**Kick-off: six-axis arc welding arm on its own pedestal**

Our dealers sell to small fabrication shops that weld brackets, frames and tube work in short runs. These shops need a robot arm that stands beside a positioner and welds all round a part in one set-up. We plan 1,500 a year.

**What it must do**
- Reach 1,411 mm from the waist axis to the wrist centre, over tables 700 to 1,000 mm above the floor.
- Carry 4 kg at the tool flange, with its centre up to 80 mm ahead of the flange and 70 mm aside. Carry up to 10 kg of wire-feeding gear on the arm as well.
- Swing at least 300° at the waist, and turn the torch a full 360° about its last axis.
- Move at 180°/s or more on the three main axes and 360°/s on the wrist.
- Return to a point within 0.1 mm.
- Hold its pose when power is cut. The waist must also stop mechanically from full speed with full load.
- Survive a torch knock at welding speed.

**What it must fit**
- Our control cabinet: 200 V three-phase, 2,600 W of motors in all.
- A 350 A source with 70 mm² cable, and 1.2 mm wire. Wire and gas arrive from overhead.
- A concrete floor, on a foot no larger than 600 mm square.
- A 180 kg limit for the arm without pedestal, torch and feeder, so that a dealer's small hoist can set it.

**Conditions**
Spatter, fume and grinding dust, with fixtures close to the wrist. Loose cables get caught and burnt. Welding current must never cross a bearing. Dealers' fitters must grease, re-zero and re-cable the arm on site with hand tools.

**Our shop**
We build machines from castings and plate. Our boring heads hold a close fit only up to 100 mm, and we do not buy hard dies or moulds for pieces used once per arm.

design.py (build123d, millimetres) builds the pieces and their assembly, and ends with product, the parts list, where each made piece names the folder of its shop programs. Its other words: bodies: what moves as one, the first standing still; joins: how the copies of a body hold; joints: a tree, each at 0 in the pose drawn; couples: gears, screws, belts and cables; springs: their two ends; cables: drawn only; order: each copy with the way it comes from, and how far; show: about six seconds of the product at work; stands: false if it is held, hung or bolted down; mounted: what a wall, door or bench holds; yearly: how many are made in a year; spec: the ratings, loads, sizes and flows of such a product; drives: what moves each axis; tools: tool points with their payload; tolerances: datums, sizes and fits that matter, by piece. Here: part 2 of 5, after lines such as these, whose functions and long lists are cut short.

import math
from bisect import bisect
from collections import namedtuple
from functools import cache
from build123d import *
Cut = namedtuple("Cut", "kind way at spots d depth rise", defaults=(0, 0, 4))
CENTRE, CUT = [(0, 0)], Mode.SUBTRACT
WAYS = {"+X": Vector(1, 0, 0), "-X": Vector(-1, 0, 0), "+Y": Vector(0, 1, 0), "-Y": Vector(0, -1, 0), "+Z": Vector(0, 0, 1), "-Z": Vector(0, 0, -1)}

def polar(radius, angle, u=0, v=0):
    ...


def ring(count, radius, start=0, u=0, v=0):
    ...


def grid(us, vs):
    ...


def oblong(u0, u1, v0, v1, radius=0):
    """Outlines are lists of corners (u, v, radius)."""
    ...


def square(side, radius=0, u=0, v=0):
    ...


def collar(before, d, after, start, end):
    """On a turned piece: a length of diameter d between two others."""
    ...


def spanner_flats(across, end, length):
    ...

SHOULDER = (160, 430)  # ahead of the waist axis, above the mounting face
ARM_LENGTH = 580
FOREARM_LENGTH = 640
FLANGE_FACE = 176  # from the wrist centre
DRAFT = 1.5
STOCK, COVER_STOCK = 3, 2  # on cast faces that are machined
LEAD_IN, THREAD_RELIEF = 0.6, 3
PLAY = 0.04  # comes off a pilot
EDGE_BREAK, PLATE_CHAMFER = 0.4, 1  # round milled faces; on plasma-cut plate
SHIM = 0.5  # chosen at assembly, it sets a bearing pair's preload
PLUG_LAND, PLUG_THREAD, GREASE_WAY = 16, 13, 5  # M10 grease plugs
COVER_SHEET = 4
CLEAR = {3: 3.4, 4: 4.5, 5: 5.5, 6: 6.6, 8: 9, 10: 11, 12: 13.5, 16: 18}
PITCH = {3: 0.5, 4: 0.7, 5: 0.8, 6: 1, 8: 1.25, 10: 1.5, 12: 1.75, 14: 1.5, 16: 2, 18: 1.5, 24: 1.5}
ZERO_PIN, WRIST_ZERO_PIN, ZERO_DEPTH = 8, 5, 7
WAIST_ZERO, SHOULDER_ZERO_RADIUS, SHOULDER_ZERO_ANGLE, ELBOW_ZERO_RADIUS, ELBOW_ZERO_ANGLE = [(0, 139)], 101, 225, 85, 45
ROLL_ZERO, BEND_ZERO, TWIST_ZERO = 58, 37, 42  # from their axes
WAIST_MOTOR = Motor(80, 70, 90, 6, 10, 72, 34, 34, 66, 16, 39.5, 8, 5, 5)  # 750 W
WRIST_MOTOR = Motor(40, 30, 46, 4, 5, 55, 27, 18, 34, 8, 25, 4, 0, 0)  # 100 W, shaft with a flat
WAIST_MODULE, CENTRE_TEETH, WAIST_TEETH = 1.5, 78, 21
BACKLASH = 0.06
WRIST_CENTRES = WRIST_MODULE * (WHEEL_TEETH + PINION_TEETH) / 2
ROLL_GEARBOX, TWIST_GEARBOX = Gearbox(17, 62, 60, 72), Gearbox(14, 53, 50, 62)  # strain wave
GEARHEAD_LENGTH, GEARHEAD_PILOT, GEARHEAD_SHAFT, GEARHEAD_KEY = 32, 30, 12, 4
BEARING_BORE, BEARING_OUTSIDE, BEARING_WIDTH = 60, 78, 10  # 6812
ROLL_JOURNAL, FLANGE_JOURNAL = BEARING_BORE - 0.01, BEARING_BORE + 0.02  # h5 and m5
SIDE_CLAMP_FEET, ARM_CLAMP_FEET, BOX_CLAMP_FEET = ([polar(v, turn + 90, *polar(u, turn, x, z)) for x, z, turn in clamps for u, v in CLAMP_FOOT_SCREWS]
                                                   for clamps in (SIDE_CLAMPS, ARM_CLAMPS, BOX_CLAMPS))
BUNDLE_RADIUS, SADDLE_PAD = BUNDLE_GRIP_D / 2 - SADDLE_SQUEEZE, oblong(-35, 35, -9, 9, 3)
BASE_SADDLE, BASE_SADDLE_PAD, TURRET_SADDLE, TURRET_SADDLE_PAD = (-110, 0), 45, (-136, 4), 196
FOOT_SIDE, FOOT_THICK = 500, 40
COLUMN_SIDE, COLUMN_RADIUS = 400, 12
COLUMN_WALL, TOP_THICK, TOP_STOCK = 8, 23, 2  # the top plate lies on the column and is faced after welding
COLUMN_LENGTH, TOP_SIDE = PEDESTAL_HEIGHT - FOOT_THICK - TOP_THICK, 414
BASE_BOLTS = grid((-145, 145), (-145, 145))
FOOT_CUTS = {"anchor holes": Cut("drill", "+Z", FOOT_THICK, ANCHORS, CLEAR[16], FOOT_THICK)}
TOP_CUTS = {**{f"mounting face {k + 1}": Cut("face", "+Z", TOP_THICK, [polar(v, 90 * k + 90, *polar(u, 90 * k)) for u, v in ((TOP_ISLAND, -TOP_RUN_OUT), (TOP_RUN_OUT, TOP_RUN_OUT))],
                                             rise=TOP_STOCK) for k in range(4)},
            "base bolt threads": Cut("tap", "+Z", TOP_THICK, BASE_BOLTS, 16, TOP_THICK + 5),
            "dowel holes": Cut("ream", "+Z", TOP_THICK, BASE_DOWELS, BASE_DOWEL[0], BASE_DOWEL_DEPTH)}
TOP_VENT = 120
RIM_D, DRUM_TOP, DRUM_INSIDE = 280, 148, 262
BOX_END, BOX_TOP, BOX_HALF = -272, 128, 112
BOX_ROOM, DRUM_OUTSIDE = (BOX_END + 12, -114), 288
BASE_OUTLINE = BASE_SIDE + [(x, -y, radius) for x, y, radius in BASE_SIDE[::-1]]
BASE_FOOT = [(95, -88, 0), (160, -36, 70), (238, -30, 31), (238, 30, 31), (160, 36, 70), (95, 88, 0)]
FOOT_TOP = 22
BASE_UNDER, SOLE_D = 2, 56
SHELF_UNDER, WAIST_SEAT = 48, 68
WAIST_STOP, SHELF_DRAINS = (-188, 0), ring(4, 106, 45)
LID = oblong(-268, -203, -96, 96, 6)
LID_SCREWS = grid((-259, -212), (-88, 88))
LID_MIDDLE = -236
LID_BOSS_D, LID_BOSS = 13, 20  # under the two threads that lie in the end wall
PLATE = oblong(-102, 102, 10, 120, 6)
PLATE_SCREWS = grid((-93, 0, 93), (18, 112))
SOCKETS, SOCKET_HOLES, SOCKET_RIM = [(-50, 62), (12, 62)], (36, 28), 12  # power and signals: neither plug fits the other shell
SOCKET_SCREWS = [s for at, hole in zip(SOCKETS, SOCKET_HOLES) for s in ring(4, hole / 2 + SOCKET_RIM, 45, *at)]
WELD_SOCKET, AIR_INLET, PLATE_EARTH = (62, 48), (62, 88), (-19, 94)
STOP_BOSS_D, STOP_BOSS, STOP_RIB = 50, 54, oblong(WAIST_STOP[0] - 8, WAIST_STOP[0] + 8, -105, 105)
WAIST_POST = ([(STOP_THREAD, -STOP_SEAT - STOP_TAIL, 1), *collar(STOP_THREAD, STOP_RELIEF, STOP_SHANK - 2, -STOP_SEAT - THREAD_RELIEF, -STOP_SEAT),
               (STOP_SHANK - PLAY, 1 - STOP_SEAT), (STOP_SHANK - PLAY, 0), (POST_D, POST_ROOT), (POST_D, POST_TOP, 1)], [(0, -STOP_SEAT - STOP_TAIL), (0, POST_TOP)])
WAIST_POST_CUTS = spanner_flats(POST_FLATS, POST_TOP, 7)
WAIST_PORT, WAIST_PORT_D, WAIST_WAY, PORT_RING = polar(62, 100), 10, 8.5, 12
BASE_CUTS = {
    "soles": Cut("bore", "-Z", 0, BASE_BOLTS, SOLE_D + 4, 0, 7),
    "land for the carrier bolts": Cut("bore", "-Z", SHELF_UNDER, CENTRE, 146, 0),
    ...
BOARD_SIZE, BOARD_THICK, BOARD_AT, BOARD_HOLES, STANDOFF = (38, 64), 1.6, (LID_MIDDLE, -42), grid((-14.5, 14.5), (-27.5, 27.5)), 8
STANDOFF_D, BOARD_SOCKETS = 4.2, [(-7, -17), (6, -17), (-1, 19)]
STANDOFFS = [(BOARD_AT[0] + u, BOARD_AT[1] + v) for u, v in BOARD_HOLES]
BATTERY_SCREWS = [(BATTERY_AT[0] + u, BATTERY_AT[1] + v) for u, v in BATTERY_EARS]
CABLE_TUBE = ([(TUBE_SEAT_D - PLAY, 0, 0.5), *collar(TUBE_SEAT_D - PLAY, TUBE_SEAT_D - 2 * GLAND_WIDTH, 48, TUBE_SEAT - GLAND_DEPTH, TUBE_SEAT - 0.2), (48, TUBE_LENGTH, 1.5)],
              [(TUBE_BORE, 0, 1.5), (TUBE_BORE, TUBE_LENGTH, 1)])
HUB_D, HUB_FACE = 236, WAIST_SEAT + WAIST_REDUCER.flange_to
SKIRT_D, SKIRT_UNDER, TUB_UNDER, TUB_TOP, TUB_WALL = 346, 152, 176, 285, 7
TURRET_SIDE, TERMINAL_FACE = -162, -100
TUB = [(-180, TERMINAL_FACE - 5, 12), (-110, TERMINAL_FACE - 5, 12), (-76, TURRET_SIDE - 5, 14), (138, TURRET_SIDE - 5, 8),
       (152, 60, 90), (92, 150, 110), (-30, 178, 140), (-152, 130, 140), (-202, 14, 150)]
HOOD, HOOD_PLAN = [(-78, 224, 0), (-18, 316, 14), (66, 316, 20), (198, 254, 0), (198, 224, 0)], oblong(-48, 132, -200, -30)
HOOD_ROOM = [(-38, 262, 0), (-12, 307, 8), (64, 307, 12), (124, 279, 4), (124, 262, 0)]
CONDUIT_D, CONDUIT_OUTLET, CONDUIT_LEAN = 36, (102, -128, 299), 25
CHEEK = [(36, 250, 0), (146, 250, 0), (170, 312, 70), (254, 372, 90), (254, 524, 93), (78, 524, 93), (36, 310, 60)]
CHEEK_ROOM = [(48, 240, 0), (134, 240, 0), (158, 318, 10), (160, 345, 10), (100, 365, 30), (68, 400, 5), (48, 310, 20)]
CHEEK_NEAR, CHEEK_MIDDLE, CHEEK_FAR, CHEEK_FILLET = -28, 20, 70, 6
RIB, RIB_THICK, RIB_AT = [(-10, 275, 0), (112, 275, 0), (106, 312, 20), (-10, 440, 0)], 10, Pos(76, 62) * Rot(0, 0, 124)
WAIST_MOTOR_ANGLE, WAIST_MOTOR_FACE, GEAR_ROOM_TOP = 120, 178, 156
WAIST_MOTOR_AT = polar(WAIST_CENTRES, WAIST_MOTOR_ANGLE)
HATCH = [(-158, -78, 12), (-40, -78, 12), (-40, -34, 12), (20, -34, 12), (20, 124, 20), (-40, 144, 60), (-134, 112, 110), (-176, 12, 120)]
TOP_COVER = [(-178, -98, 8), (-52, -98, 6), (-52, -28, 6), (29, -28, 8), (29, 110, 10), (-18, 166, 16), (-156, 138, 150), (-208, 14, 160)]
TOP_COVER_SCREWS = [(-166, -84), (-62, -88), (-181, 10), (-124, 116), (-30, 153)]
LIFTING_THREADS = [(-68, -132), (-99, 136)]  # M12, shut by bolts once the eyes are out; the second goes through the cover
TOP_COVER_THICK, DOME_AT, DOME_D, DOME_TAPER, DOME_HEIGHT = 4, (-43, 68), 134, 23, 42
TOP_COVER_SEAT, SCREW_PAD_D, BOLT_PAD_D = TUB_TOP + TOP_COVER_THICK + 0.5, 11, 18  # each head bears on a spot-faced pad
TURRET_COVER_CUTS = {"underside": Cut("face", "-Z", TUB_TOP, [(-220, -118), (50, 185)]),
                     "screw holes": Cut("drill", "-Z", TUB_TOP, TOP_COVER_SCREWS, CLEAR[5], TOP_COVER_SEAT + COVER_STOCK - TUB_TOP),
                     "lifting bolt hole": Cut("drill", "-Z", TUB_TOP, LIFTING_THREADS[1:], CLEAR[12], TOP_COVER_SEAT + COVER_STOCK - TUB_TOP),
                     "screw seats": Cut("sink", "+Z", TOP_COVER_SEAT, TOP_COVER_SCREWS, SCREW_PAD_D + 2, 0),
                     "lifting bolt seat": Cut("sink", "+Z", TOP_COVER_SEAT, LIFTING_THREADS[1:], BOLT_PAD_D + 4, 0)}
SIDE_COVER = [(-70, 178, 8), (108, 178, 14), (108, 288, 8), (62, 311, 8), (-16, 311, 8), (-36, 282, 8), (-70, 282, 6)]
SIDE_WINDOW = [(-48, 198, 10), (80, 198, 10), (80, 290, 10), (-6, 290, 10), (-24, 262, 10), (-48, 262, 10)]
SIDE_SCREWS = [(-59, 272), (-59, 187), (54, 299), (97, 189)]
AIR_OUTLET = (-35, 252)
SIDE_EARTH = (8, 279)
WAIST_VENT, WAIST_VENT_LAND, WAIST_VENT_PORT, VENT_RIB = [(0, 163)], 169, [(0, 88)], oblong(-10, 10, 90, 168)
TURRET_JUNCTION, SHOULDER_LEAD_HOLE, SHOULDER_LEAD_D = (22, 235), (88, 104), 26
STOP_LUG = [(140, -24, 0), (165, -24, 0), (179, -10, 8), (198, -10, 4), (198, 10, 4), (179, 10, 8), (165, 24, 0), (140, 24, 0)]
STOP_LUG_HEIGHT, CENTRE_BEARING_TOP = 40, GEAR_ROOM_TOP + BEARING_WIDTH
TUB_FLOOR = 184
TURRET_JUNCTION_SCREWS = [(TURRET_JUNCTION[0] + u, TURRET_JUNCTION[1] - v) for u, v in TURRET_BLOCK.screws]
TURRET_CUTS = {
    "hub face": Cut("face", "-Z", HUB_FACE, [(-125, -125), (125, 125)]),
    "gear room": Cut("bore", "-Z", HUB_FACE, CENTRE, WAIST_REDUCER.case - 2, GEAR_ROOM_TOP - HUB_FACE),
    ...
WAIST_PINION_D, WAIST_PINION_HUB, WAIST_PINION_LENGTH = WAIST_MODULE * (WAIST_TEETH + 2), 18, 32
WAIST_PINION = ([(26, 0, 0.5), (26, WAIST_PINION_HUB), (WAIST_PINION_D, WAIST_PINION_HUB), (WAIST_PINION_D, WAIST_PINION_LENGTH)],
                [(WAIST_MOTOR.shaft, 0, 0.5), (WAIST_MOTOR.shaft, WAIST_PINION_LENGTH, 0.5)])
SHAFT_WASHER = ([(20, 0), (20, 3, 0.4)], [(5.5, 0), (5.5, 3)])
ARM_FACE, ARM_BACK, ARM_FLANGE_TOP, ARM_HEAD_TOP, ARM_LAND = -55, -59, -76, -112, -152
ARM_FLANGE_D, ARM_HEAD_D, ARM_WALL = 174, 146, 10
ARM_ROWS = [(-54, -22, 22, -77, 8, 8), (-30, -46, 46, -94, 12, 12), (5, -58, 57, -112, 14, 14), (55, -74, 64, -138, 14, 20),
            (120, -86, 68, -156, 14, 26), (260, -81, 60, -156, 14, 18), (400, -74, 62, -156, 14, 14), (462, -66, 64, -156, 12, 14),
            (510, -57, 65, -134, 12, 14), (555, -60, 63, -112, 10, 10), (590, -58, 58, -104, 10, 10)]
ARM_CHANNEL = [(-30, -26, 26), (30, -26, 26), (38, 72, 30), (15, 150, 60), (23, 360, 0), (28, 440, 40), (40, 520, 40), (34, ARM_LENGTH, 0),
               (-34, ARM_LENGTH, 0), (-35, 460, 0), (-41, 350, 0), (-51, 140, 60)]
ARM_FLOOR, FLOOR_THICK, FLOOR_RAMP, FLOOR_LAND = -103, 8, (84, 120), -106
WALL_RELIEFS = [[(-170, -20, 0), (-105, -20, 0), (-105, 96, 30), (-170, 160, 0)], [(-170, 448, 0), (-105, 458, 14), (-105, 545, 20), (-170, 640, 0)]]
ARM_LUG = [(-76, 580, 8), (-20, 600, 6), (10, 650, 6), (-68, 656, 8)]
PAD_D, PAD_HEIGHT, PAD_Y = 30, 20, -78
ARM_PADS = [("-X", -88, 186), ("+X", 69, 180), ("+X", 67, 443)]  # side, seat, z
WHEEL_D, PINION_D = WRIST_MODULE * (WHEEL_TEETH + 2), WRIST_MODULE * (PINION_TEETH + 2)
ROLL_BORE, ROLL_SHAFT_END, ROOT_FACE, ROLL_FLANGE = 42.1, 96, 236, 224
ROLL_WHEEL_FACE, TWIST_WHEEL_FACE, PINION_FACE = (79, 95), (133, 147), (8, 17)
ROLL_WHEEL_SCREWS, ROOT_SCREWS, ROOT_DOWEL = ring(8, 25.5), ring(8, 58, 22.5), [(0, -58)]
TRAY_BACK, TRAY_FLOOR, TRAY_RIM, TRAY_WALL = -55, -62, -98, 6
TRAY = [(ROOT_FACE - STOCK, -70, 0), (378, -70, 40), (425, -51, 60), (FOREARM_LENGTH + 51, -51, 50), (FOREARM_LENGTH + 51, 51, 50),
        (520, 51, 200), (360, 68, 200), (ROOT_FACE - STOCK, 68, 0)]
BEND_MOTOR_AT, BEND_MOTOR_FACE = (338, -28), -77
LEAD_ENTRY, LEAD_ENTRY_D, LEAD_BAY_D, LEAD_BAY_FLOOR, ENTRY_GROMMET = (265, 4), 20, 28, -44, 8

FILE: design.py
WRIST_LEADS = {name: (*at, d) for (name, d), at in zip((("twist power", 5), ("twist encoder", 4), ("bend power", 5), ("bend encoder", 4)), ring(4, 5, 45))}
ROOT_POCKET = [(370, -55, 6), (400, -46, 6), (400, -4, 6), (370, -4, 6)]  # keeps the walls even
LEAD_CLIPS, CLIP_EYE, CLIP_SHEET, TWIST_LEADS = [(420, 2), (560, 6)], (-12, 6.1), 1, 10  # the twist motor's two leads, side by side
MOTOR_PLATE_THICK, MOTOR_PLATE_SCREWS, BELT_TAKE_UP = 5, [(308, 11), (354, 11), (306, -47)], 6
BEND_MOTOR_SCREWS = ring(2, WRIST_MOTOR.circle / 2, 45, *BEND_MOTOR_AT)
BEND_AT = (FOREARM_LENGTH, 0)
BEND_OUTPUT_FACE, BEND_FLANGE_SEAT, BEND_FLANGE_THICK, BEND_SHAFT, BEND_HOLLOW = -44, -66, 16, 25, 19  # hollow strain wave unit, size 17
BEND_OUTPUT_D, BEND_PILOT, BEND_FLANGE_D = 60, 62, 80
SLEEVE_COLLAR, SLEEVE_BORE = (30, 2), 14  # the sleeve keeps the twist motor's leads off the spinning hollow shaft; a slim plug passes beside the other lead
LEAD_SLEEVE = ([(BEND_HOLLOW - 0.2, -7, 0.5), *collar(BEND_HOLLOW - 0.2, SLEEVE_COLLAR[0] - 0.5, BEND_HOLLOW - 2, -SLEEVE_COLLAR[1], -0.1), (BEND_HOLLOW - 2, 62, 0.4)],
               [(SLEEVE_BORE, -7, 1), (SLEEVE_BORE, 62, 0.6)])
BEND_CASE_SCREWS, BEND_OUTPUT_SCREWS = ring(8, 35.5, 22.5), ring(8, 22, 22.5)
BEND_SEAT_SCREWS = [(FOREARM_LENGTH + u, v) for u, v in BEND_CASE_SCREWS]
BELT_COVER = [(246, -70, 12), *TRAY[1:-1], (246, 68, 12)]
BELT_COVER_FACE, BELT_COVER_TIP, BELT_COVER_CREASE, BELT_COVER_END, BELT_COVER_WALL, BELT_COVER_TAPER = -130, -124, 372, 700, 4, 10
BELT_COVER_SCREWS = grid((270, 380), (-52, 50)) + grid((570,), (-36, 36))
TRAY_LUG, COVER_LUG = 5, 7  # from a screw to its lug's inner end; the cover's lugs wall in the counterbores
ROOT_PANEL, ROOT_PANEL_FACE = oblong(254, 390, -62, 60, 10), -133
BELT_LID, BELT_LID_SEAT, BELT_LID_THICK, BELT_LID_SCREWS = oblong(436, 530, -10, 38, 6), -130, 2, grid((443, 523), (-3, 31))
BELT_WINDOW = oblong(451, 515, -5, 33, 6)  # under the lid, to gauge the belt's tension
COVER_THREADS, COVER_RIB = grid((570,), (0, 22)), oblong(564, 576, -7, 36, 5)  # blind M4, for the user's brackets
COVER_PLUG_D, COVER_PLUG_LAND = 10, -124.5
BELT_SCREW_SEAT = -122
FOREARM_CUTS = {
    "rim": Cut("face", "-Y", TRAY_RIM, [(210, -90), (710, 90)]),
    "reducer land": Cut("bore", "-Y", BEND_FLANGE_SEAT, [BEND_AT], BEND_FLANGE_D + 3, 0),
    "reducer seat": Cut("seat", "-Y", BEND_FLANGE_SEAT, [BEND_AT], BEND_PILOT, 12),
    "reducer threads": Cut("tap", "-Y", BEND_FLANGE_SEAT, BEND_SEAT_SCREWS, 4, 13),
    "lead bay": Cut("bore", "-Y", TRAY_RIM, [LEAD_ENTRY], LEAD_BAY_D, LEAD_BAY_FLOOR - TRAY_RIM),
    "lead entry": Cut("drill", "-Y", LEAD_BAY_FLOOR, [LEAD_ENTRY], LEAD_ENTRY_D, 28),
    "motor plate land": Cut("face", "-Y", BEND_MOTOR_FACE, [(292, -61), (370, 26)], 20),
    "motor plate threads": Cut("tap", "-Y", BEND_MOTOR_FACE, MOTOR_PLATE_SCREWS, 4, 9),
    "clip lands": Cut("sink", "-Y", BEND_MOTOR_FACE, LEAD_CLIPS, 16, 0),
    "clip threads": Cut("tap", "-Y", BEND_MOTOR_FACE, LEAD_CLIPS, 4, 9),
    "cover threads": Cut("tap", "-Y", TRAY_RIM, BELT_COVER_SCREWS, 4, 12),
    "root face": Cut("face", "-X", ROOT_FACE, [(-120, -90), (90, 90)]),
    "shaft seat": Cut("seat", "-X", ROOT_FACE, CENTRE, 64, 4),
    "root threads": Cut("tap", "-X", ROOT_FACE, ROOT_SCREWS, 6, 15),
    "dowel hole": Cut("ream", "-X", ROOT_FACE, ROOT_DOWEL, 4, 8),
    "roll zero hole": Cut("ream", "-X", ROOT_FACE, [(0, ROLL_ZERO)], WRIST_ZERO_PIN, 34),
    "bend zero hole": Cut("ream", "-Y", BEND_FLANGE_SEAT, [(FOREARM_LENGTH + BEND_ZERO, 0)], WRIST_ZERO_PIN, 12),
}
BELT_COVER_CUTS = {
    "screw sinks": Cut("sink", "-Y", ROOT_PANEL_FACE, BELT_COVER_SCREWS, 8, BELT_SCREW_SEAT - ROOT_PANEL_FACE),
    "lid seat": Cut("face", "-Y", BELT_LID_SEAT, [(416, -30), (550, 58)], rise=COVER_STOCK),
    "lid threads": Cut("tap", "-Y", BELT_LID_SEAT, BELT_LID_SCREWS, 3, 9),
    "bracket threads": Cut("tap", "-Y", BELT_COVER_TIP - 3, COVER_THREADS, 4, 8),
    "plug land": Cut("sink", "-Y", COVER_PLUG_LAND, [BEND_AT], PLUG_LAND, 0),
    "plug hole": Cut("drill", "-Y", COVER_PLUG_LAND, [BEND_AT], COVER_PLUG_D, 5),
    "rim": Cut("face", "+Y", TRAY_RIM, [(225, -90), (710, 90)]),
    "screw holes": Cut("drill", "+Y", TRAY_RIM, BELT_COVER_SCREWS, CLEAR[4], TRAY_RIM - BELT_SCREW_SEAT),
}

# ---------------------------------------------------------------- Sizes: wrist, from the wrist centre, x along the twist axis
TWIST_MOTOR_AT = (0, -WRIST_CENTRES)
WRIST_BACK, WRIST_FLOOR, WRIST_JOINT, WRIST_FRONT = 118, 132, 150, 172
WRIST_SPIGOT_END = WRIST_JOINT - 2
WRIST_CASE = [(-53, 54, 42), (-53, -30, 80), (-38, -116, 36), (38, -116, 36), (53, -30, 80), (53, 54, 42)]
WRIST_ARM = [(-41, -40, 39), (WRIST_JOINT + STOCK, -44, 0), (WRIST_JOINT + STOCK, 44, 0), (-41, 40, 39)]
WRIST_ARM_PLAN = [(-50, -49, 0), (160, -54.5, 0), (160, -20, 0), (60, -27, 200), (-50, -30, 0)]
WRIST_CAP_SCREWS = [(-37, 37), (37, 37), (-40, -40), (40, -40), (-28, -102), (28, -102)]
TWIST_GEARHEAD_SCREWS = ring(4, TWIST_GEARBOX.circle / 2, 45, *TWIST_MOTOR_AT)
MOTOR_COVER_SIDE, MOTOR_COVER_END, MOTOR_COVER_WALL, MOTOR_COVER_EAR = 62, -20, 3.6, 6
MOTOR_COVER_SCREWS, TWIST_LEAD_HOLE, TWIST_LEAD_D = [(-38, -66), (38, -66)], (19, 0), 16
RIDGE_TOP, GROMMET_SEAT = -35, -36.5
PLUG_RIDGE = oblong(-13, 13, -60, RIDGE_TOP, 4)  # along the cover's inner side, over the motor's two plugs
PLUG_WALL, PLUG_HEIGHT, PLUG_SKIRT, SMALL_SOCKET = 1, 6.5, 2.5, 10
PLUG_SIDE = SMALL_SOCKET + 2 * PLUG_WALL
TWIST_PLUGS = [(-15, -84), (15, -84)]  # grease inlet and drain
TWIST_VENT, TWIST_VENT_FACE = [(141, 0)], -54
SIDE_THREAD_FACE, BODY_SIDE_THREAD, CAP_SIDE_THREADS = 53, [(141, -49)], [(160, 0), (160, -49), (160, -66)]  # blind M6, for the user's brackets
WRIST_CUTS = {
    "joint face": Cut("face", "+X", WRIST_JOINT, [(-65, -130), (65, 68)]),
    "wheel room": Cut("seat", "+X", WRIST_JOINT, CENTRE, 96, WRIST_JOINT - WRIST_FLOOR),
    "pinion room": Cut("bore", "+X", WRIST_JOINT, [TWIST_MOTOR_AT], 66, WRIST_JOINT - WRIST_FLOOR + 2),
    "bearing seat": Cut("seat", "+X", WRIST_FLOOR, CENTRE, BEARING_OUTSIDE, BEARING_WIDTH),
    "cable bore": Cut("bore", "+X", WRIST_FLOOR - BEARING_WIDTH, CENTRE, 44, 12),
    "inner ring relief": Cut("bore", "+X", WRIST_FLOOR - BEARING_WIDTH, CENTRE, 72, 1),
    "gearhead seat": Cut("bore", "+X", WRIST_FLOOR, [TWIST_MOTOR_AT], GEARHEAD_PILOT, 19),
    "gearhead screw sinks": Cut("sink", "+X", WRIST_JOINT, TWIST_GEARHEAD_SCREWS, 8, 24),
    "gearhead screw holes": Cut("drill", "+X", WRIST_JOINT - 24, TWIST_GEARHEAD_SCREWS, CLEAR[4], 12),
    "cap threads": Cut("tap", "+X", WRIST_JOINT, WRIST_CAP_SCREWS, 4, 10),
    "gearhead face": Cut("face", "-Z", -43.5, [(WRIST_BACK - 21, -75), (WRIST_BACK, 75)], 20, rise=75),
    "ridge land": Cut("face", "-Z", RIDGE_TOP + 1, [(WRIST_BACK - 21, -23), (WRIST_BACK, 23)], 20, rise=11),
    "hub face": Cut("bore", "-Y", BEND_OUTPUT_FACE - 3, CENTRE, 88, 0, 6),
    "output seat": Cut("seat", "-Y", BEND_OUTPUT_FACE - 3, CENTRE, BEND_OUTPUT_D, 3),
    "sleeve collar room": Cut("bore", "-Y", BEND_OUTPUT_FACE, CENTRE, *SLEEVE_COLLAR),
    "lead hole": Cut("drill", "-Y", BEND_OUTPUT_FACE, CENTRE, BEND_HOLLOW, 18),
    "output screw holes": Cut("drill", "-Y", BEND_OUTPUT_FACE, BEND_OUTPUT_SCREWS, CLEAR[4], 18),
    "zero hole": Cut("ream", "-Y", BEND_OUTPUT_FACE - 3, [(BEND_ZERO, 0)], WRIST_ZERO_PIN, 21),
    "output screw hollow": Cut("bore", "+Y", BEND_OUTPUT_FACE + 8, CENTRE, 56, 0, 10),
    "motor cover threads": Cut("tap", "-X", WRIST_BACK, MOTOR_COVER_SCREWS, 4, 11),
    "vent thread": Cut("tap", "-Y", TWIST_VENT_FACE - 1, TWIST_VENT, 6, 10),
    "bracket thread": Cut("tap", "-Y", -SIDE_THREAD_FACE, BODY_SIDE_THREAD, 6, 14),
}
WRIST_CAP_CUTS = {
    "front": Cut("face", "+X", WRIST_FRONT, [(-65, -130), (65, 68)]),
    "screw sinks": Cut("sink", "+X", WRIST_FRONT, WRIST_CAP_SCREWS, 8, 5),
    "plug threads": Cut("tap", "+X", WRIST_FRONT, TWIST_PLUGS, 6, 9),
    "zero hole": Cut("ream", "+X", WRIST_FRONT, [(0, TWIST_ZERO)], WRIST_ZERO_PIN, ZERO_DEPTH),
    "spigot end": Cut("face", "-X", WRIST_SPIGOT_END, [(-65, -130), (65, 68)]),
    "joint face": Cut("spigot", "-X", WRIST_SPIGOT_END, CENTRE, 96 - PLAY, 2),
    "bearing seat": Cut("seat", "-X", WRIST_SPIGOT_END, CENTRE, BEARING_OUTSIDE, BEARING_WIDTH + 2 + SHIM),
    "grease room": Cut("bore", "-X", WRIST_JOINT, [(0, -80)], 54, 16),
    "seal seat": Cut("seat", "-X", WRIST_JOINT + BEARING_WIDTH + SHIM, CENTRE, 72, 13),
    "screw holes": Cut("drill", "-X", WRIST_JOINT, WRIST_CAP_SCREWS, CLEAR[4], 18),
    "bracket thread over the bearing": Cut("tap", "-Y", -SIDE_THREAD_FACE, CAP_SIDE_THREADS[:1], 6, 7),
    "near bracket thread": Cut("tap", "-Y", -SIDE_THREAD_FACE, CAP_SIDE_THREADS[1:2], 6, 14),
    "far bracket threads": Cut("tap", "+Y", SIDE_THREAD_FACE, CAP_SIDE_THREADS[1:], 6, 16),
}
SPIGOT_REACH = 125
MOTOR_COVER_CUTS = {
    "rim": Cut("face", "+X", WRIST_BACK, [(-60, -122), (60, -28)]),
    "screw holes": Cut("drill", "+X", WRIST_BACK, MOTOR_COVER_SCREWS, CLEAR[4], MOTOR_COVER_EAR),
    "lead hole": Cut("drill", "+Z", RIDGE_TOP, [TWIST_LEAD_HOLE], TWIST_LEAD_D, 16),
}
FLANGE_BORE = 34
HOLLOW_FLANGE = ([(FLANGE_JOURNAL, WRIST_FLOOR - BEARING_WIDTH, 0.6), (FLANGE_JOURNAL, WRIST_FLOOR), (66, WRIST_FLOOR), *collar(66, WHEEL_D, 66, *TWIST_WHEEL_FACE),
                  (66, WRIST_JOINT), (FLANGE_JOURNAL, WRIST_JOINT), (FLANGE_JOURNAL, FLANGE_FACE, 1)],
                 [(FLANGE_BORE, WRIST_FLOOR - BEARING_WIDTH, 2), (FLANGE_BORE, FLANGE_FACE, 0.5)])
TOOL_SCREWS, TOOL_DOWELS = ring(4, 23.5, 45), ring(2, 23.5)  # four M5 and two dowels
TOOL_DOWEL, DIAMOND_D, DIAMOND_LAND, DIAMOND_WIDTH = (4.08, 16), 4.06, 0.8, 3.4  # the second is a diamond pin, which only clocks the sensor
FLANGE_CUTS = {"tool threads": Cut("tap", "+Z", FLANGE_FACE, TOOL_SCREWS, 5, 10), "dowel holes": Cut("ream", "+Z", FLANGE_FACE, TOOL_DOWELS, 4, 7)}

# ---------------------------------------------------------------- Sizes: torch, from the flange's face
INSULATOR_WEB, SENSOR_FLANGE, BUSH_COLLAR = 5, 5, 2
BUSH_COLLAR_D, SENSOR_WASHER = 16, (15, 5.3, 2)  # DIN 7349: the thick washer spreads its screw's preload over the resin collar
BUSH_TOP, BUSH_HOLE = INSULATOR_WEB + SENSOR_FLANGE + BUSH_COLLAR, 7
INSULATOR = ([(100, -3, 1), (100, 14, 2)], [(BEARING_BORE + 0.2, -3, 0.5), (BEARING_BORE + 0.2, 0), (FLANGE_BORE, 0), (FLANGE_BORE, INSULATOR_WEB), (92, INSULATOR_WEB), (92, 14, 0.5)])
INSULATOR_CUTS = {"bush holes": Cut("drill", "+Z", INSULATOR_WEB, TOOL_SCREWS, BUSH_HOLE, INSULATOR_WEB),
                  "dowel holes": Cut("drill", "+Z", INSULATOR_WEB, TOOL_DOWELS, 4.2, INSULATOR_WEB),
                  "way for the zero pin": Cut("drill", "+Z", INSULATOR_WEB, [(0, TWIST_ZERO)], CLEAR[WRIST_ZERO_PIN], INSULATOR_WEB + 3)}
BUSH_LENGTH = BUSH_TOP - 0.5  # through the sensor's flange and on through the case's web
BUSH = ([(BUSH_COLLAR_D, 0), (BUSH_COLLAR_D, BUSH_COLLAR), (BUSH_HOLE - 0.1, BUSH_COLLAR), (BUSH_HOLE - 0.1, BUSH_LENGTH, 0.3)], [(5.2, 0), (5.2, BUSH_LENGTH)])
SENSOR_BOX = [(34, 16, 3), (126, 22, 6), (130, 92, 10), (60, 102, 6), (34, 102, 3)]  # toward the wrist motor, along the axis
SENSOR_HALF, SENSOR_LID, SENSOR_LID_SCREWS, SENSOR_SOCKET = 28, oblong(46, 120, 28, 88, 4), grid((52, 114), (34, 82)), (31, 0, 34)
SENSOR_RING, SENSOR_RING_D, SENSOR_JAW = (66, 94), 36, 10
SENSOR_PIVOT, SENSOR_BALL, SENSOR_GIVE = (52, 0, sum(SENSOR_RING) / 2), 24, 4  # 4 degrees are 26 mm at the wire
SENSOR_CLAMP, SENSOR_CLAMP_SEAT, SENSOR_SLIT = grid((19.5,), (73, 87)), -7, 1.5
# The holder carries the welding current. A bonded sleeve keeps it 3 mm from the sensor's clamp, and an insulating pin clocks it there
HOLDER_SEAT, HOLDER_SHOULDER, SLEEVE_D, SLEEVE_START = 22, SENSOR_RING[1] + 3, 28, SENSOR_RING[0] - 5
HOLDER_SLEEVE = ([(SLEEVE_D - PLAY, SLEEVE_START, 0.8), (SLEEVE_D - PLAY, SENSOR_RING[1]), (SENSOR_RING_D, SENSOR_RING[1]), (SENSOR_RING_D, HOLDER_SHOULDER)],
                 [(HOLDER_SEAT, SLEEVE_START), (HOLDER_SEAT, HOLDER_SHOULDER, 0.5)])
HOLDER_PIN, HOLDER_PIN_AT, HOLDER_PIN_FLOOR = (4, 12), [(0, SENSOR_PIVOT[2])], -8
SLEEVE_CUTS = {"pin hole": Cut("drill", "-X", -SLEEVE_D / 2, HOLDER_PIN_AT, HOLDER_PIN[0], 4)}
HOLDER_WEB, WEB_BORE = (74, 88), 12  # a thick wall under the pin
HOLDER_START, CABLE_THREAD, CABLE_NUT = 50, 18, 14
HOLDER_END, HOLDER_D, HOLDER_BORE, COLLAR_END = 219, 40, 16.5, 226
SPIGOT_D, SOCKET_FLOOR, NOSE_D, NOSE_START = 20, HOLDER_END - 30, 17, HOLDER_END - 37  # the neck's plug and its sealed nose
HOLDER = ([(HOLDER_SEAT - PLAY, HOLDER_START, 0.5), (HOLDER_SEAT - PLAY, HOLDER_SHOULDER), (25, HOLDER_SHOULDER, 0.3), (25, 175), (HOLDER_D, 185), (HOLDER_D, HOLDER_END, 0.8)],
          [(CABLE_THREAD, HOLDER_START), (CABLE_THREAD, 71), (HOLDER_BORE, 71), (HOLDER_BORE, HOLDER_WEB[0]), (WEB_BORE, HOLDER_WEB[0] + 0.8),
           (WEB_BORE, HOLDER_WEB[1] - 0.8), (HOLDER_BORE, HOLDER_WEB[1]), (HOLDER_BORE, NOSE_START - 1), (NOSE_D, NOSE_START - 1),
           (NOSE_D, SOCKET_FLOOR - 1.5), (SPIGOT_D, SOCKET_FLOOR + 1), (SPIGOT_D, HOLDER_END, 0.6)])
NECK_CLAMP, NECK_CLAMP_SEAT, NECK_CLAMP_SINK, SLIT_WIDTH, SLIT_LENGTH = (14.5, HOLDER_END - 9), -7, 9.5, 2.5, 24
NECK_DOWEL, NECK_DOWEL_DEPTH = [(-15, 0)], 11  # it clocks the neck
HOLDER_CUTS = {"pin seat": Cut("sink", "-X", HOLDER_PIN_FLOOR, HOLDER_PIN_AT, HOLDER_PIN[0], 0),
               "dowel seat": Cut("ream", "+Z", HOLDER_END, NECK_DOWEL, 4, NECK_DOWEL_DEPTH),
               "clamp screw sink": Cut("sink", "-Y", NECK_CLAMP_SEAT, [NECK_CLAMP], NECK_CLAMP_SINK, 0, 13),
               "clamp screw hole": Cut("drill", "-Y", NECK_CLAMP_SEAT, [NECK_CLAMP], CLEAR[5], 6.5),
               "clamp thread": Cut("tap", "-Y", 0, [NECK_CLAMP], 5, 17)}
HOOD_START = 25
SENSOR_HOOD = ([(54, HOOD_START), (54, 120), (49, 170), (46, 194), (51, 197), (51, 203), (44, 206), (44, COLLAR_END, 1)],
               [(48, HOOD_START), (48, 120), (43, 170), (HOLDER_D - 1, 194), (HOLDER_D - 1, COLLAR_END)])
HOOD_RIB, HOOD_RIB_THICK = [(0, 108, 0), (50, 108, 3), (50, 140, 4), (36, 140, 2), (34, 186, 4), (0, 186, 0)], 16
# The neck's clamp screw is live. It lies sunk in a boss of the hood, behind a cap that is pulled only to change the neck
HOOD_BOSS_D, HOOD_BOSS_END, CAP_LENGTH = 18, -23, 5
# The neck is three tubes, slid into each other and bent as one: conductor, insulating sleeve, jacket. Diameter, wall, start
NECK_CORE, NECK_SLEEVE, NECK_JACKET = (16, 3, 205), (18, 1, COLLAR_END), (20, 1, COLLAR_END + 4)
NECK_BEND, NECK_RADIUS, NECK_ANGLE, NECK_TAIL, NECK_THREAD, BRAZE_GAP = 272, 100, 45, 40, 18, 0.1
NECK_END = Pos(NECK_RADIUS, 0, NECK_BEND) * Rot(0, NECK_ANGLE, 0) * Pos(-NECK_RADIUS, 0, NECK_TAIL)
NECK_CORD, NECK_GLAND = 1.5, (14.6, NOSE_START + 2, NOSE_START + 4)
NECK_PLUG = ([(NOSE_D - PLAY, NOSE_START, 0.5), *collar(NOSE_D - PLAY, NECK_GLAND[0], NOSE_D - PLAY, *NECK_GLAND[1:]), (NOSE_D - PLAY, SOCKET_FLOOR + 1.5),
              (SPIGOT_D - PLAY / 2, SOCKET_FLOOR + 1.5, 0.6), (SPIGOT_D - PLAY / 2, HOLDER_END), (38, HOLDER_END), (38, COLLAR_END, 1)],
             [(10, NOSE_START), (10, NECK_CORE[2]), (NECK_CORE[0] + BRAZE_GAP, NECK_CORE[2]), (NECK_CORE[0] + BRAZE_GAP, COLLAR_END, 0.4)])
NECK_PLUG_CUTS = {"dowel hole": Cut("ream", "+Z", COLLAR_END, NECK_DOWEL, 4, COLLAR_END - HOLDER_END + 1)}
NECK_BOOT_BORE = 18.8  # stretched 6 % on the jacket; the boot's lip meets the hood and hides the live plug's face and dowel
NECK_BOOT = ([(44, COLLAR_END), (44, COLLAR_END + 3, 1), (28, COLLAR_END + 4), (26, COLLAR_END + 14, 1)],
             [(40, COLLAR_END), (40, COLLAR_END + 1.5), (NECK_BOOT_BORE, COLLAR_END + 1.5), (NECK_BOOT_BORE, COLLAR_END + 14)])
# From the neck's end. The nozzle screws onto the jacket's seat and shuts in all that is live; the tip body has its own thread and spanner flats.
TIP_RELIEF, TIP_D, TIP_NOSE, TIP_END, TIP_FLATS = 9.5, 15, 13, 58, 11
TIP_BODY = ([(12, -14, 1), *collar(12, TIP_RELIEF, TIP_D, -THREAD_RELIEF, 0), (TIP_D, 38), (TIP_NOSE, 39), (TIP_NOSE, TIP_END, 0.5)],
            [(6, -14), (6, 44), (5, 44.2), (5, 47), (6, 47), (6, TIP_END)])
TIP_BODY_CUTS = {"gas holes": Cut("drill", "+X", TIP_NOSE / 2, [(0, 42)], 2.5, TIP_NOSE), **spanner_flats(TIP_FLATS, TIP_END, 9)}
NOZZLE_D, NOZZLE_THREAD, NOZZLE_START, NOZZLE_STEP, NOZZLE_END, FREE_WIRE = 27, 24, 22, 40, 101.6, 15
SEAT_D, SEAT_START, SEAT_END, SEAT_RELIEF, SEAT_BORE = 26, -8, 36, 21.8, 18.5
NOZZLE_SEAT = ([(22, SEAT_START), (SEAT_D, 2), *collar(SEAT_D, SEAT_RELIEF, NOZZLE_THREAD, NOZZLE_START, NOZZLE_START + THREAD_RELIEF), (NOZZLE_THREAD, SEAT_END, 1)],
               [(NECK_JACKET[0] + BRAZE_GAP, SEAT_START, 0.3), (NECK_JACKET[0] + BRAZE_GAP, 0), (SEAT_BORE, 0), (SEAT_BORE, SEAT_END)])
NOZZLE_INSULATOR = ([(SEAT_BORE - 0.1, 0, 0.3), (SEAT_BORE - 0.1, SEAT_END + 0.2), (22, SEAT_END + 0.2), (22, NOZZLE_STEP - 0.1)],
                    [(TIP_D + 0.1, 0), (TIP_D + 0.1, NOZZLE_STEP - 0.1)])  # a spacer that carries no load
NOZZLE = ([(NOZZLE_D, NOZZLE_START, 0.3), (NOZZLE_D, 44), (25, 48), (25, 80), (19, NOZZLE_END)],
          [(NOZZLE_THREAD, NOZZLE_START), *collar(NOZZLE_THREAD, NOZZLE_THREAD - PITCH[NOZZLE_THREAD], 19, SEAT_END + 1.5, NOZZLE_STEP), (19, 76), (15, 76), (15, NOZZLE_END)])
CONTACT_TIP = ([(6, TIP_END - 8, 0.6), (6, TIP_END), (9, TIP_END), (9, 85), (5, 98)], [(3, TIP_END - 8), (3, 76), (1.4, 76), (1.4, 98)])


# ================================================================ Sketches and features
def spot(way, at, u=0, v=0):
    return Vector({"X": (at, u, v), "Y": (u, at, v), "Z": (u, v, at)}[way[1]])


def facing(way, at, u=0, v=0, turn=0):
    """A place whose z points along way and whose x points along u."""
    return Plane(spot(way, at, u, v), x_dir=spot(way, 0, 1, 0), z_dir=WAYS[way]).location * Rot(0, 0, turn)


def corner_points(outline):
    """For each corner of an outline: its point, or the start, middle and end of its arc."""
    for before, (u, v, radius), after in zip([outline[-1], *outline], outline, [*outline[1:], outline[0]]):
        corner = Vector(u, v)
        a, b = (Vector(*before[:2]) - corner).normalized(), (Vector(*after[:2]) - corner).normalized()
        half = math.acos(max(a.dot(b), -1)) / 2
        leg = radius / math.tan(half)
        yield [corner + a * leg, corner + (a + b).normalized() * (radius / math.sin(half) - radius), corner + b * leg] if radius else [corner]


def sketch(way, at, outline):
    """The face inside an outline, looking along way."""
    corners = [[spot(way, at, p.X, p.Y) for p in corner] for corner in corner_points(outline)]
    edges = []
    for corner, following in zip(corners, [*corners[1:], corners[0]]):
        edges += [Edge.make_three_point_arc(*corner)] if len(corner) == 3 else []
        edges.append(Edge.make_line(corner[-1], following[0]))
    face = Face(Wire(edges))
    return face if face.normal_at().dot(WAYS[way]) > 0 else -face


def disc(way, at, d, u=0, v=0):
    return Face(Wire.make_circle(d / 2, Plane(facing(way, at, u, v))))

def inset(outline, by):
    """The outline with every side moved inward."""
    points = [Vector(u, v) for u, v, _ in outline]
    hand = math.copysign(1, sum(a.cross(b).Z for a, b in zip(points, [*points[1:], points[0]])))
    moved = []
    for before, corner, after, (_, _, radius) in zip([points[-1], *points], points, [*points[1:], points[0]], outline):
        a, b = (corner - before).normalized(), (after - corner).normalized()
        p = corner + Vector(-a.Y - b.Y, a.X + b.X) * (hand * by / (1 + a.dot(b)))
        moved.append((p.X, p.Y, radius and max(radius - by * math.copysign(1, hand * a.cross(b).Z), 2)))
    return moved


def drafted(way, start, end, outline, edge=0, taper=DRAFT):
    """A block that narrows from its outline at start toward end, where its edge is rounded."""
    with BuildPart() as block:
        loft([sketch(way, start, outline), sketch(way, end, inset(outline, abs(end - start) * math.tan(math.radians(taper))))], ruled=True)
        if edge:
            fillet(block.faces().sort_by(Axis((0, 0, 0), WAYS[way]))[-1].edges(), edge)
    return block.part


def boss(way, start, end, d, u=0, v=0, edge=0, taper=DRAFT):
    """A round one."""
    length = abs(end - start)
    with BuildPart() as block:
        with Locations(facing(way, start, u, v)):
            Cone(d / 2, d / 2 - length * math.tan(math.radians(taper)), length, align=(Align.CENTER, Align.CENTER, Align.MIN))
        if edge:
            fillet(block.faces().sort_by(Axis((0, 0, 0), WAYS[way]))[-1].edges(), edge)
    return block.part


def blend(solid, radius, where=lambda middle: True):
    """Adds a solid to the part that is being built, and fillets the seam."""
    add(solid)
    fillet([edge for edge in edges(Select.NEW) if where(edge.center())], radius)


def eased(rows, count):
    """Rows at even steps, on curves through the given ones that never overshoot them."""
    rates = [[(v - u) / (b[0] - a[0]) for u, v in zip(a, b)] for a, b in zip(rows, rows[1:])]
    slopes = [rates[0], *([2 * p * q / (p + q) if p * q > 0 else 0 for p, q in zip(a, b)] for a, b in zip(rates, rates[1:])), rates[-1]]
    for i in range(count):
        x = rows[0][0] + (rows[-1][0] - rows[0][0]) * i / (count - 1)
        k = min(bisect([r[0] for r in rows], x), len(rows) - 1) - 1
        h = rows[k + 1][0] - rows[k][0]
        t = (x - rows[k][0]) / h
        yield [(1 + 2 * t) * (1 - t) ** 2 * a + t * (1 - t) ** 2 * h * p + t * t * (3 - 2 * t) * b + t * t * (t - 1) * h * q
               for a, b, p, q in zip(rows[k], rows[k + 1], slopes[k], slopes[k + 1])]


def turned_sides(profile):
    """The outside and the inside of a turned piece as (radius, z), with their chamfers."""
    outside, inside = profile
    loop = [*outside, *inside[::-1]]
    corners = []
    for before, (d, z, *bevel), after in zip([loop[-1], *loop], loop, [*loop[1:], loop[0]]):
        corner = Vector(d / 2, z)
        ends = [corner + (Vector(n[0] / 2, n[1]) - corner).normalized() * bevel[0] for n in (before, after)] if bevel else [corner]
        corners.append([(p.X, p.Y) for p in ends])
    return sum(corners[:len(outside)], []), sum(corners[len(outside):], [])[::-1]


def half_section(outside, inside=None):
    """The sketch that is revolved about Z."""
    outer, inner = turned_sides((outside, inside or [(0, outside[0][1]), (0, outside[-1][1])]))
    return sketch("-Y", 0, [(r, z, 0) for r, z in outer + inner[::-1]])


def sleeve(outer, inner, start, end):
    return half_section([(outer, start), (outer, end)], [(inner, start), (inner, end)])


def cutters(cut):
    """The solids that a feature takes away."""
    way = WAYS[cut.way]
    rise = cut.rise if cut.kind in ("bore", "sink", "spigot") else 0
    top, down = cut.at + rise * sum(way), way * -(cut.depth + rise)
    if cut.kind == "face":
        (u0, v0), (u1, v1) = cut.spots
        return [Solid.extrude(sketch(cut.way, cut.at, oblong(u0, u1, v0, v1, cut.d / 2)), way * cut.rise)]
    if cut.kind == "spigot":
        return [Solid.extrude(Face(disc(cut.way, top, 2 * SPIGOT_REACH).wire(), [disc(cut.way, top, cut.d).wire()]), down)]
    if cut.kind == "seat":
        seat = Solid.revolve(half_section([(cut.d, -cut.depth), (cut.d, -LEAD_IN), (cut.d + 2 * LEAD_IN, 0)]), 360, Axis.Z)
        return [facing(cut.way, cut.at, *s) * seat for s in cut.spots]
    return [Solid.extrude(disc(cut.way, top, cut.d, *s), down) for s in cut.spots]


def machine(cuts):
    """Cuts a table of features into the part that is being built: faces, then bores, seats and holes."""
    for face in (cut for cut in cuts.values() if cut.kind == "face"):
        add(cutters(face), mode=CUT, clean=False)
    for kinds in (("bore", "spigot"), ("seat", "sink"), ("drill", "ream", "tap")):
        if solids := [solid for cut in cuts.values() if cut.kind in kinds for solid in cutters(cut)]:
            add(solids, mode=CUT, clean=False)


def holes(way, at, spots, d, depth):
    extrude([disc(way, at, d, *s) for s in spots], -depth, mode=CUT)


def tooth_gaps(module, teeth, z):
    """All that lies outside an involute wheel of 20 degrees, with a tooth on +x."""
    pitch = module * teeth / 2
    base, root, tip = pitch * math.cos(math.radians(20)), pitch - 1.25 * module, pitch + 1.1 * module
    involute = lambda r: math.degrees(math.tan(a := math.acos(min(base / r, 1))) - a)
    half = lambda r: 90 / teeth - math.degrees(BACKLASH / 2 / pitch) + involute(pitch) - involute(r)
    point = lambda r, angle: Vector(*polar(r, angle), z)
    start, edges = max(base, root), []
    for middle in (360 * k / teeth for k in range(teeth)):
        for side in (-1, 1):
            edges.append(Edge.make_three_point_arc(*(point(r, middle + side * half(r)) for r in (start, pitch, tip))))
            if start > root:
                edges.append(Edge.make_line(*(point(r, middle + side * half(r)) for r in (root, start))))
        edges.append(Edge.make_line(point(tip, middle - half(tip)), point(tip, middle + half(tip))))
        edges.append(Edge.make_line(point(root, middle + half(root)), point(root, middle + 360 / teeth - half(root))))
    return disc("+Z", z, 2 * tip + 2) - Face(Wire(edges))


def cut_teeth(module, teeth, start, end):
    extrude(tooth_gaps(module, teeth, start), end - start, mode=CUT)


def key_sketch(shaft, key, z, play=0.0):
    """A parallel key to DIN 6885 on +x, or with play its keyway."""
    return sketch("+Z", z, oblong(0, key_top(shaft, key) + 2 * play, -key / 2, key / 2))


def key_top(shaft, key):
    return shaft / 2 + 0.4 * key


def slot(way, at, d, travel, u, v):
    with BuildSketch(Plane(facing(way, at, u, v))) as outline:
        SlotCenterToCenter(travel, d)
    return outline.sketch


def cover_plate(way, at, outline, screws, threads=(), thread=4, thick=COVER_SHEET, screw=5):
    """A flat cover with its screw holes and tapped holes, in the part that is being built."""
    extrude(sketch(way, at, outline), thick)
    extrude([disc(way, at, CLEAR[screw], *s) for s in screws] + [disc(way, at, thread, *s) for s in threads], thick, mode=CUT)


# ================================================================ Pedestal
def make_foot_plate():
    with BuildPart() as plate:
        extrude(sketch("+Z", 0, square(FOOT_SIDE, 6)), FOOT_THICK)
        chamfer(plate.edges().filter_by(Plane.XY), PLATE_CHAMFER)
        machine(FOOT_CUTS)
    return plate.part


def make_column():
    with BuildPart() as column:
        with BuildSketch():
            RectangleRounded(COLUMN_SIDE, COLUMN_SIDE, COLUMN_RADIUS)
            RectangleRounded(COLUMN_SIDE - 2 * COLUMN_WALL, COLUMN_SIDE - 2 * COLUMN_WALL, COLUMN_RADIUS - COLUMN_WALL, mode=CUT)
        extrude(amount=COLUMN_LENGTH)
    return column.part


def make_top_plate():
    with BuildPart() as plate:
        with BuildSketch():
            RectangleRounded(TOP_SIDE, TOP_SIDE, COLUMN_RADIUS)
            Circle(TOP_VENT / 2, mode=CUT)
        extrude(amount=TOP_THICK + TOP_STOCK)
        machine(TOP_CUTS)
        chamfer([edge for edge in plate.edges().filter_by(Plane.XY) if max(abs(edge.center().X), abs(edge.center().Y)) > TOP_SIDE / 2 - COLUMN_RADIUS], PLATE_CHAMFER)
    return plate.part


# ================================================================ Base
@cache
def base_skin():
    with BuildPart() as skin:
        add(drafted("+Z", BASE_UNDER, BOX_TOP + 2, BASE_OUTLINE, edge=4))
        add(boss("+Z", BOX_TOP - 10, DRUM_TOP + STOCK, RIM_D))
        foot = drafted("+Z", BASE_UNDER, FOOT_TOP + STOCK, BASE_FOOT, edge=6)
        for place in PolarLocations(0, 4, 45).locations:
            blend(place * foot, 6, lambda middle: middle.Z > BASE_UNDER + 1)
        add([boss("-Z", BASE_UNDER, -STOCK, SOLE_D, *s) for s in BASE_BOLTS])
        add(drafted("+Z", BOX_TOP - 5, DRUM_TOP + STOCK, oblong(-186, -170, -96, -58, 4), edge=2))  # lug for the arrow mark
    return skin.part


def box_room():
    with BuildPart() as room:  # it follows the drum, which keeps the wall between them even
        extrude(sketch("+X", BOX_ROOM[0], oblong(-101, 101, 9, BOX_TOP - 10, 8)), BOX_ROOM[1] - BOX_ROOM[0])
        extrude(disc("+Z", 0, DRUM_OUTSIDE), BOX_TOP, mode=CUT)
        add([boss("-Z", BOX_TOP, BOX_TOP - LID_BOSS, LID_BOSS_D, *s) for s in LID_SCREWS[:2]], mode=CUT)
    return room.part


@cache
def base_room():
    with BuildPart() as room:
        add(boss("-Z", DRUM_TOP + 30, 60, DRUM_INSIDE + 2, edge=8))
        add(boss("+Z", 55, WAIST_SEAT + 4 + STOCK, 170), mode=CUT)
        add(drafted("+Z", 55, WAIST_SEAT, oblong(WAIST_PORT[0] - 10, WAIST_PORT[0] + 10, 70, 140), edge=4), mode=CUT)  # over the grease way
        add(boss("+Z", BASE_UNDER, 50, DRUM_INSIDE + 4, edge=8))
        add(boss("-Z", 55, SHELF_UNDER - STOCK, 142), mode=CUT)
        extrude([disc("+Z", 30, 60), *(disc("+Z", 30, 26, *s) for s in SHELF_DRAINS)], 60)
        add(box_room())
        add([boss("-Z", BOX_TOP, BOX_TOP - STOP_BOSS, STOP_BOSS_D, *WAIST_STOP, edge=3), drafted("-Z", BOX_TOP, BOX_TOP - STOP_BOSS + 4, STOP_RIB)], mode=CUT)
        extrude(sketch("+X", -160, oblong(-76, 76, 9, 46, 8)), 70)
        add(Pos(*BASE_SADDLE) * Rot(0, 0, 90) * drafted("-Z", 55, BASE_SADDLE_PAD, SADDLE_PAD), mode=CUT)
        extrude(sketch("+X", BOX_END - 20, oblong(-84, 84, 27, 104, 8)), 40)
        extrude(sketch("+Z", 100, oblong(LID_MIDDLE - 22, LID_MIDDLE + 22, -79, 79, 5)), 50)
    return room.part


def make_base():
    with BuildPart() as base:
        add(base_skin())
        add(base_room(), mode=CUT)
        machine(BASE_CUTS)
    return base.part


def make_connector_plate():
    with BuildPart() as plate:
        cover_plate("-X", BOX_END, PLATE, PLATE_SCREWS, [*SOCKET_SCREWS, PLATE_EARTH])
        outside = BOX_END - COVER_SHEET
        for at, hole in zip(SOCKETS, SOCKET_HOLES):
            holes("-X", outside, [at], hole, COVER_SHEET)
        holes("-X", outside, [WELD_SOCKET], 20.5, COVER_SHEET)
        holes("-X", outside, [AIR_INLET], 10.5, COVER_SHEET)
    return plate.part


def make_battery_lid():
    with BuildPart() as lid:
        cover_plate("+Z", BOX_TOP, LID, LID_SCREWS, BATTERY_SCREWS)
        holes("+Z", BOX_TOP + COVER_SHEET, STANDOFFS, STANDOFF_D, COVER_SHEET)
    return lid.part


def make_battery_board():
    with BuildPart() as board:
        with BuildSketch():
            Rectangle(*BOARD_SIZE)
            with Locations(*BOARD_HOLES):
                Circle(1.6, mode=CUT)
        extrude(amount=BOARD_THICK)
    return board.part


def make_waist_stop():
    return turned(WAIST_POST, WAIST_POST_CUTS)


def make_cable_tube():
    with BuildPart() as tube:
        revolve(half_section(*CABLE_TUBE), Axis.Z)
    return tube.part


# ================================================================ Turret
def leaning(point, lean):
    """The plane at a point whose normal leans forward from the upright."""
    return Plane(point, z_dir=(math.sin(math.radians(lean)), 0, math.cos(math.radians(lean))))


def rooted(solid, ground, radius, outline):
    """A solid and the ground that it stands in, with a fillet between them, as far as both lie within an outline seen from above."""
    with BuildPart() as root:
        add(solid)
        blend(ground, radius)
        extrude(sketch("+Z", TUB_UNDER, outline), SHOULDER[1], mode=Mode.INTERSECT)
    return root.part


@cache
def turret_skin():
    cheek = drafted("-Y", CHEEK_MIDDLE, CHEEK_NEAR - 4, CHEEK, edge=8) + drafted("+Y", CHEEK_MIDDLE, CHEEK_FAR + 6, CHEEK, edge=8)
    with BuildPart() as skin:
        add(cheek)
        blend(RIB_AT * (drafted("-Y", 0, -RIB_THICK / 2, RIB, edge=3) + drafted("+Y", 0, RIB_THICK / 2, RIB, edge=3)), 4)
        add(rooted(skin.part, drafted("+Z", TUB_TOP - 45, TUB_TOP, square(600)), CHEEK_FILLET, inset(TUB, 7)))
        add(drafted("+Z", TUB_UNDER, TUB_TOP, TUB, edge=4))
        add(boss("-Z", TUB_UNDER, SKIRT_UNDER, SKIRT_D, edge=4))
        add(boss("-Z", SKIRT_UNDER, HUB_FACE - STOCK, HUB_D))
        add([drafted(way, TUB_UNDER, TUB_UNDER + WAYS[way].Z * STOP_LUG_HEIGHT / 2, STOP_LUG) for way in ("-Z", "+Z")])
        add(rooted(cheek, drafted("+Y", TURRET_SIDE - STOCK, CHEEK_FAR + 30, HOOD), 2 * CHEEK_FILLET, HOOD_PLAN))
    return skin.part


@cache
def turret_room():
    with BuildPart() as room:
        add(drafted("+Z", TUB_FLOOR, TUB_TOP - 9, inset(TUB, TUB_WALL), edge=4))
        extrude(sketch("+Y", TURRET_SIDE + 12, HOOD_ROOM), 110)
        extrude(sketch("+Z", TUB_UNDER, [(-200, -200, 0), (140, -200, 0), (140, TURRET_SIDE + 11, 0), (-100, TURRET_SIDE + 11, 0),
                                         (-100, TERMINAL_FACE + 11, 0), (-200, TERMINAL_FACE + 11, 0)]), 120, mode=CUT)
        add(boss("-Z", TUB_FLOOR + 5, 168, 280, edge=8) & drafted("+Z", 160, 200, oblong(-150, 150, -84, 150, 10)))
        add(boss("+Z", 160, WAIST_MOTOR_FACE + STOCK, 108, *WAIST_MOTOR_AT), mode=CUT)
        add(boss("+Z", 160, WAIST_MOTOR_FACE + STOCK, 100), mode=CUT)
        add(drafted("+Z", 160, 173, VENT_RIB, edge=4), mode=CUT)
        add(Pos(*TURRET_SADDLE) * drafted("+Z", 160, TURRET_SADDLE_PAD, SADDLE_PAD), mode=CUT)
        add([boss("-Z", TUB_TOP, TUB_TOP - 22, 25, *s, edge=3) for s in LIFTING_THREADS], mode=CUT)
        extrude(sketch("+Y", CHEEK_NEAR + 8, CHEEK_ROOM), CHEEK_FAR - CHEEK_NEAR - 16)
        extrude(sketch("+Z", TUB_TOP - 20, inset(TOP_COVER, 6)) & sketch("+Z", TUB_TOP - 20, HATCH), 40)
        extrude(sketch("-Y", TURRET_SIDE + 20, SIDE_WINDOW), 40)
        extrude(disc("+Z", TUB_TOP - 20, SHOULDER_LEAD_D, *SHOULDER_LEAD_HOLE), 30)
        with BuildSketch(leaning(CONDUIT_OUTLET, CONDUIT_LEAN)):
            Circle(CONDUIT_D / 2 + 1)
        extrude(amount=16, both=True)
    return room.part


def make_turret():
    with BuildPart() as turret:
        add(turret_skin())
        add(turret_room(), mode=CUT)
        add(skirt_relief(), mode=CUT)
        machine(TURRET_CUTS)
    return turret.part


def skirt_relief():
    with BuildPart() as relief:
        revolve(sketch("-Y", 0, [(120, 150, 0), (122, 160, 3), (146, 160, 3), (149, 168, 3), (162, 168, 3), (164, 150, 0)]), Axis.Z)
        add(drafted("-Z", TUB_UNDER, SKIRT_UNDER + 2, VENT_RIB, edge=3), mode=CUT)
    return relief.part


@cache
def turret_cover_skin():
    with BuildPart() as skin:
        add(drafted("+Z", TUB_TOP - COVER_STOCK, TUB_TOP + TOP_COVER_THICK, TOP_COVER, edge=1.5))
        blend(boss("+Z", TUB_TOP, TUB_TOP + DOME_HEIGHT, DOME_D, *DOME_AT, edge=12, taper=DOME_TAPER), 6)
        add([boss("+Z", TUB_TOP, TOP_COVER_SEAT + COVER_STOCK, d, *s) for d, spots in ((SCREW_PAD_D, TOP_COVER_SCREWS), (BOLT_PAD_D, LIFTING_THREADS[1:])) for s in spots])
    return skin.part


def turret_cover_room():
    return boss("+Z", TUB_TOP - COVER_STOCK, TUB_TOP + DOME_HEIGHT - TOP_COVER_THICK, DOME_D - 7, *DOME_AT, edge=8, taper=DOME_TAPER)


def make_turret_cover():
    with BuildPart() as cover:
        add(turret_cover_skin())
        add(turret_cover_room(), mode=CUT)
        machine(TURRET_COVER_CUTS)
    return cover.part


def make_side_cover():
    with BuildPart() as cover:
        cover_plate("-Y", TURRET_SIDE, SIDE_COVER, SIDE_SCREWS, [*SIDE_CLAMP_FEET, *TURRET_JUNCTION_SCREWS, SIDE_EARTH])
        holes("-Y", TURRET_SIDE - COVER_SHEET, [AIR_OUTLET], 10.5, COVER_SHEET)
    return cover.part


def make_waist_pinion():
    with BuildPart() as pinion:
        revolve(half_section(*WAIST_PINION), Axis.Z)
        cut_teeth(WAIST_MODULE, WAIST_TEETH, WAIST_PINION_HUB, WAIST_PINION_LENGTH)
        extrude(key_sketch(WAIST_MOTOR.shaft, WAIST_MOTOR.key, 0, 0.1), WAIST_PINION_LENGTH, mode=CUT)
    return pinion.part


def make_shaft_washer():
    with BuildPart() as washer:
        revolve(half_section(*SHAFT_WASHER), Axis.Z)
    return washer.part


# ================================================================ Lower arm
def arm_section(z, rear, front, outer, rear_bevel, front_bevel):
    depth = ARM_BACK - outer
    lean, knee, radius = 0.04 * depth, outer + 0.3 * depth, 0.1 * depth
    return [(rear, ARM_BACK, 0), (rear + lean, knee, 3 * radius), (rear + rear_bevel, outer, radius / 2),
            (front - front_bevel, outer, radius / 2), (front - lean, knee, 3 * radius), (front, ARM_BACK, 0)]


@cache
def lower_arm_skin():
    with BuildPart() as skin:
        loft([sketch("+Z", row[0], arm_section(*row)) for row in eased(ARM_ROWS, 18)])
        ends = ((0, ARM_FLANGE_D, ARM_FLANGE_TOP), (ARM_LENGTH, ARM_HEAD_D, ARM_HEAD_TOP - 2))
        add([boss("-Y", ARM_BACK + 1, top, d, 0, z, edge=6) for z, d, top in ends])
        add([boss("+Y", ARM_BACK + 1, ARM_FACE + STOCK, d, 0, z) for z, d, _ in ends])
        add(drafted("-Y", ARM_BACK + 0.5, ARM_HEAD_TOP - STOCK, ARM_LUG, edge=3))
        add(Rot(0, -SHOULDER_ZERO_ANGLE, 0) * drafted("-Y", ARM_BACK + 0.5, ARM_BACK - 10, oblong(70, SHOULDER_ZERO_RADIUS + 10, -10, 10, 9), edge=2))
        extrude([sketch("+X", 0, relief) for relief in WALL_RELIEFS], 90, mode=CUT)
        add([drafted("-Y", ARM_BACK + 0.5, PAD_Y - 17, oblong(*sorted((at - 10 * WAYS[way].X, at + STOCK * WAYS[way].X)), z - 17, z + 17, 4), edge=2)
             for way, at, z in ARM_PADS])
    return skin.part


def arm_channel(wall=0):
    """The conduit's channel, or with wall the trough of metal round it."""
    low, high = (z + wall / 2 for z in FLOOR_RAMP)
    with BuildPart() as channel:
        add(drafted("+Y", ARM_LAND - 20, ARM_FLANGE_TOP - 1 + 2 * wall, inset(ARM_CHANNEL, -wall)))
        extrude(sketch("+X", 0, [(0, low, 0), (ARM_FLANGE_TOP + wall, low, 0), (ARM_FLOOR + wall, high, 30), (ARM_FLOOR + wall, 620, 0), (0, 620, 0)]), 90, both=True, mode=CUT)
    return channel.part
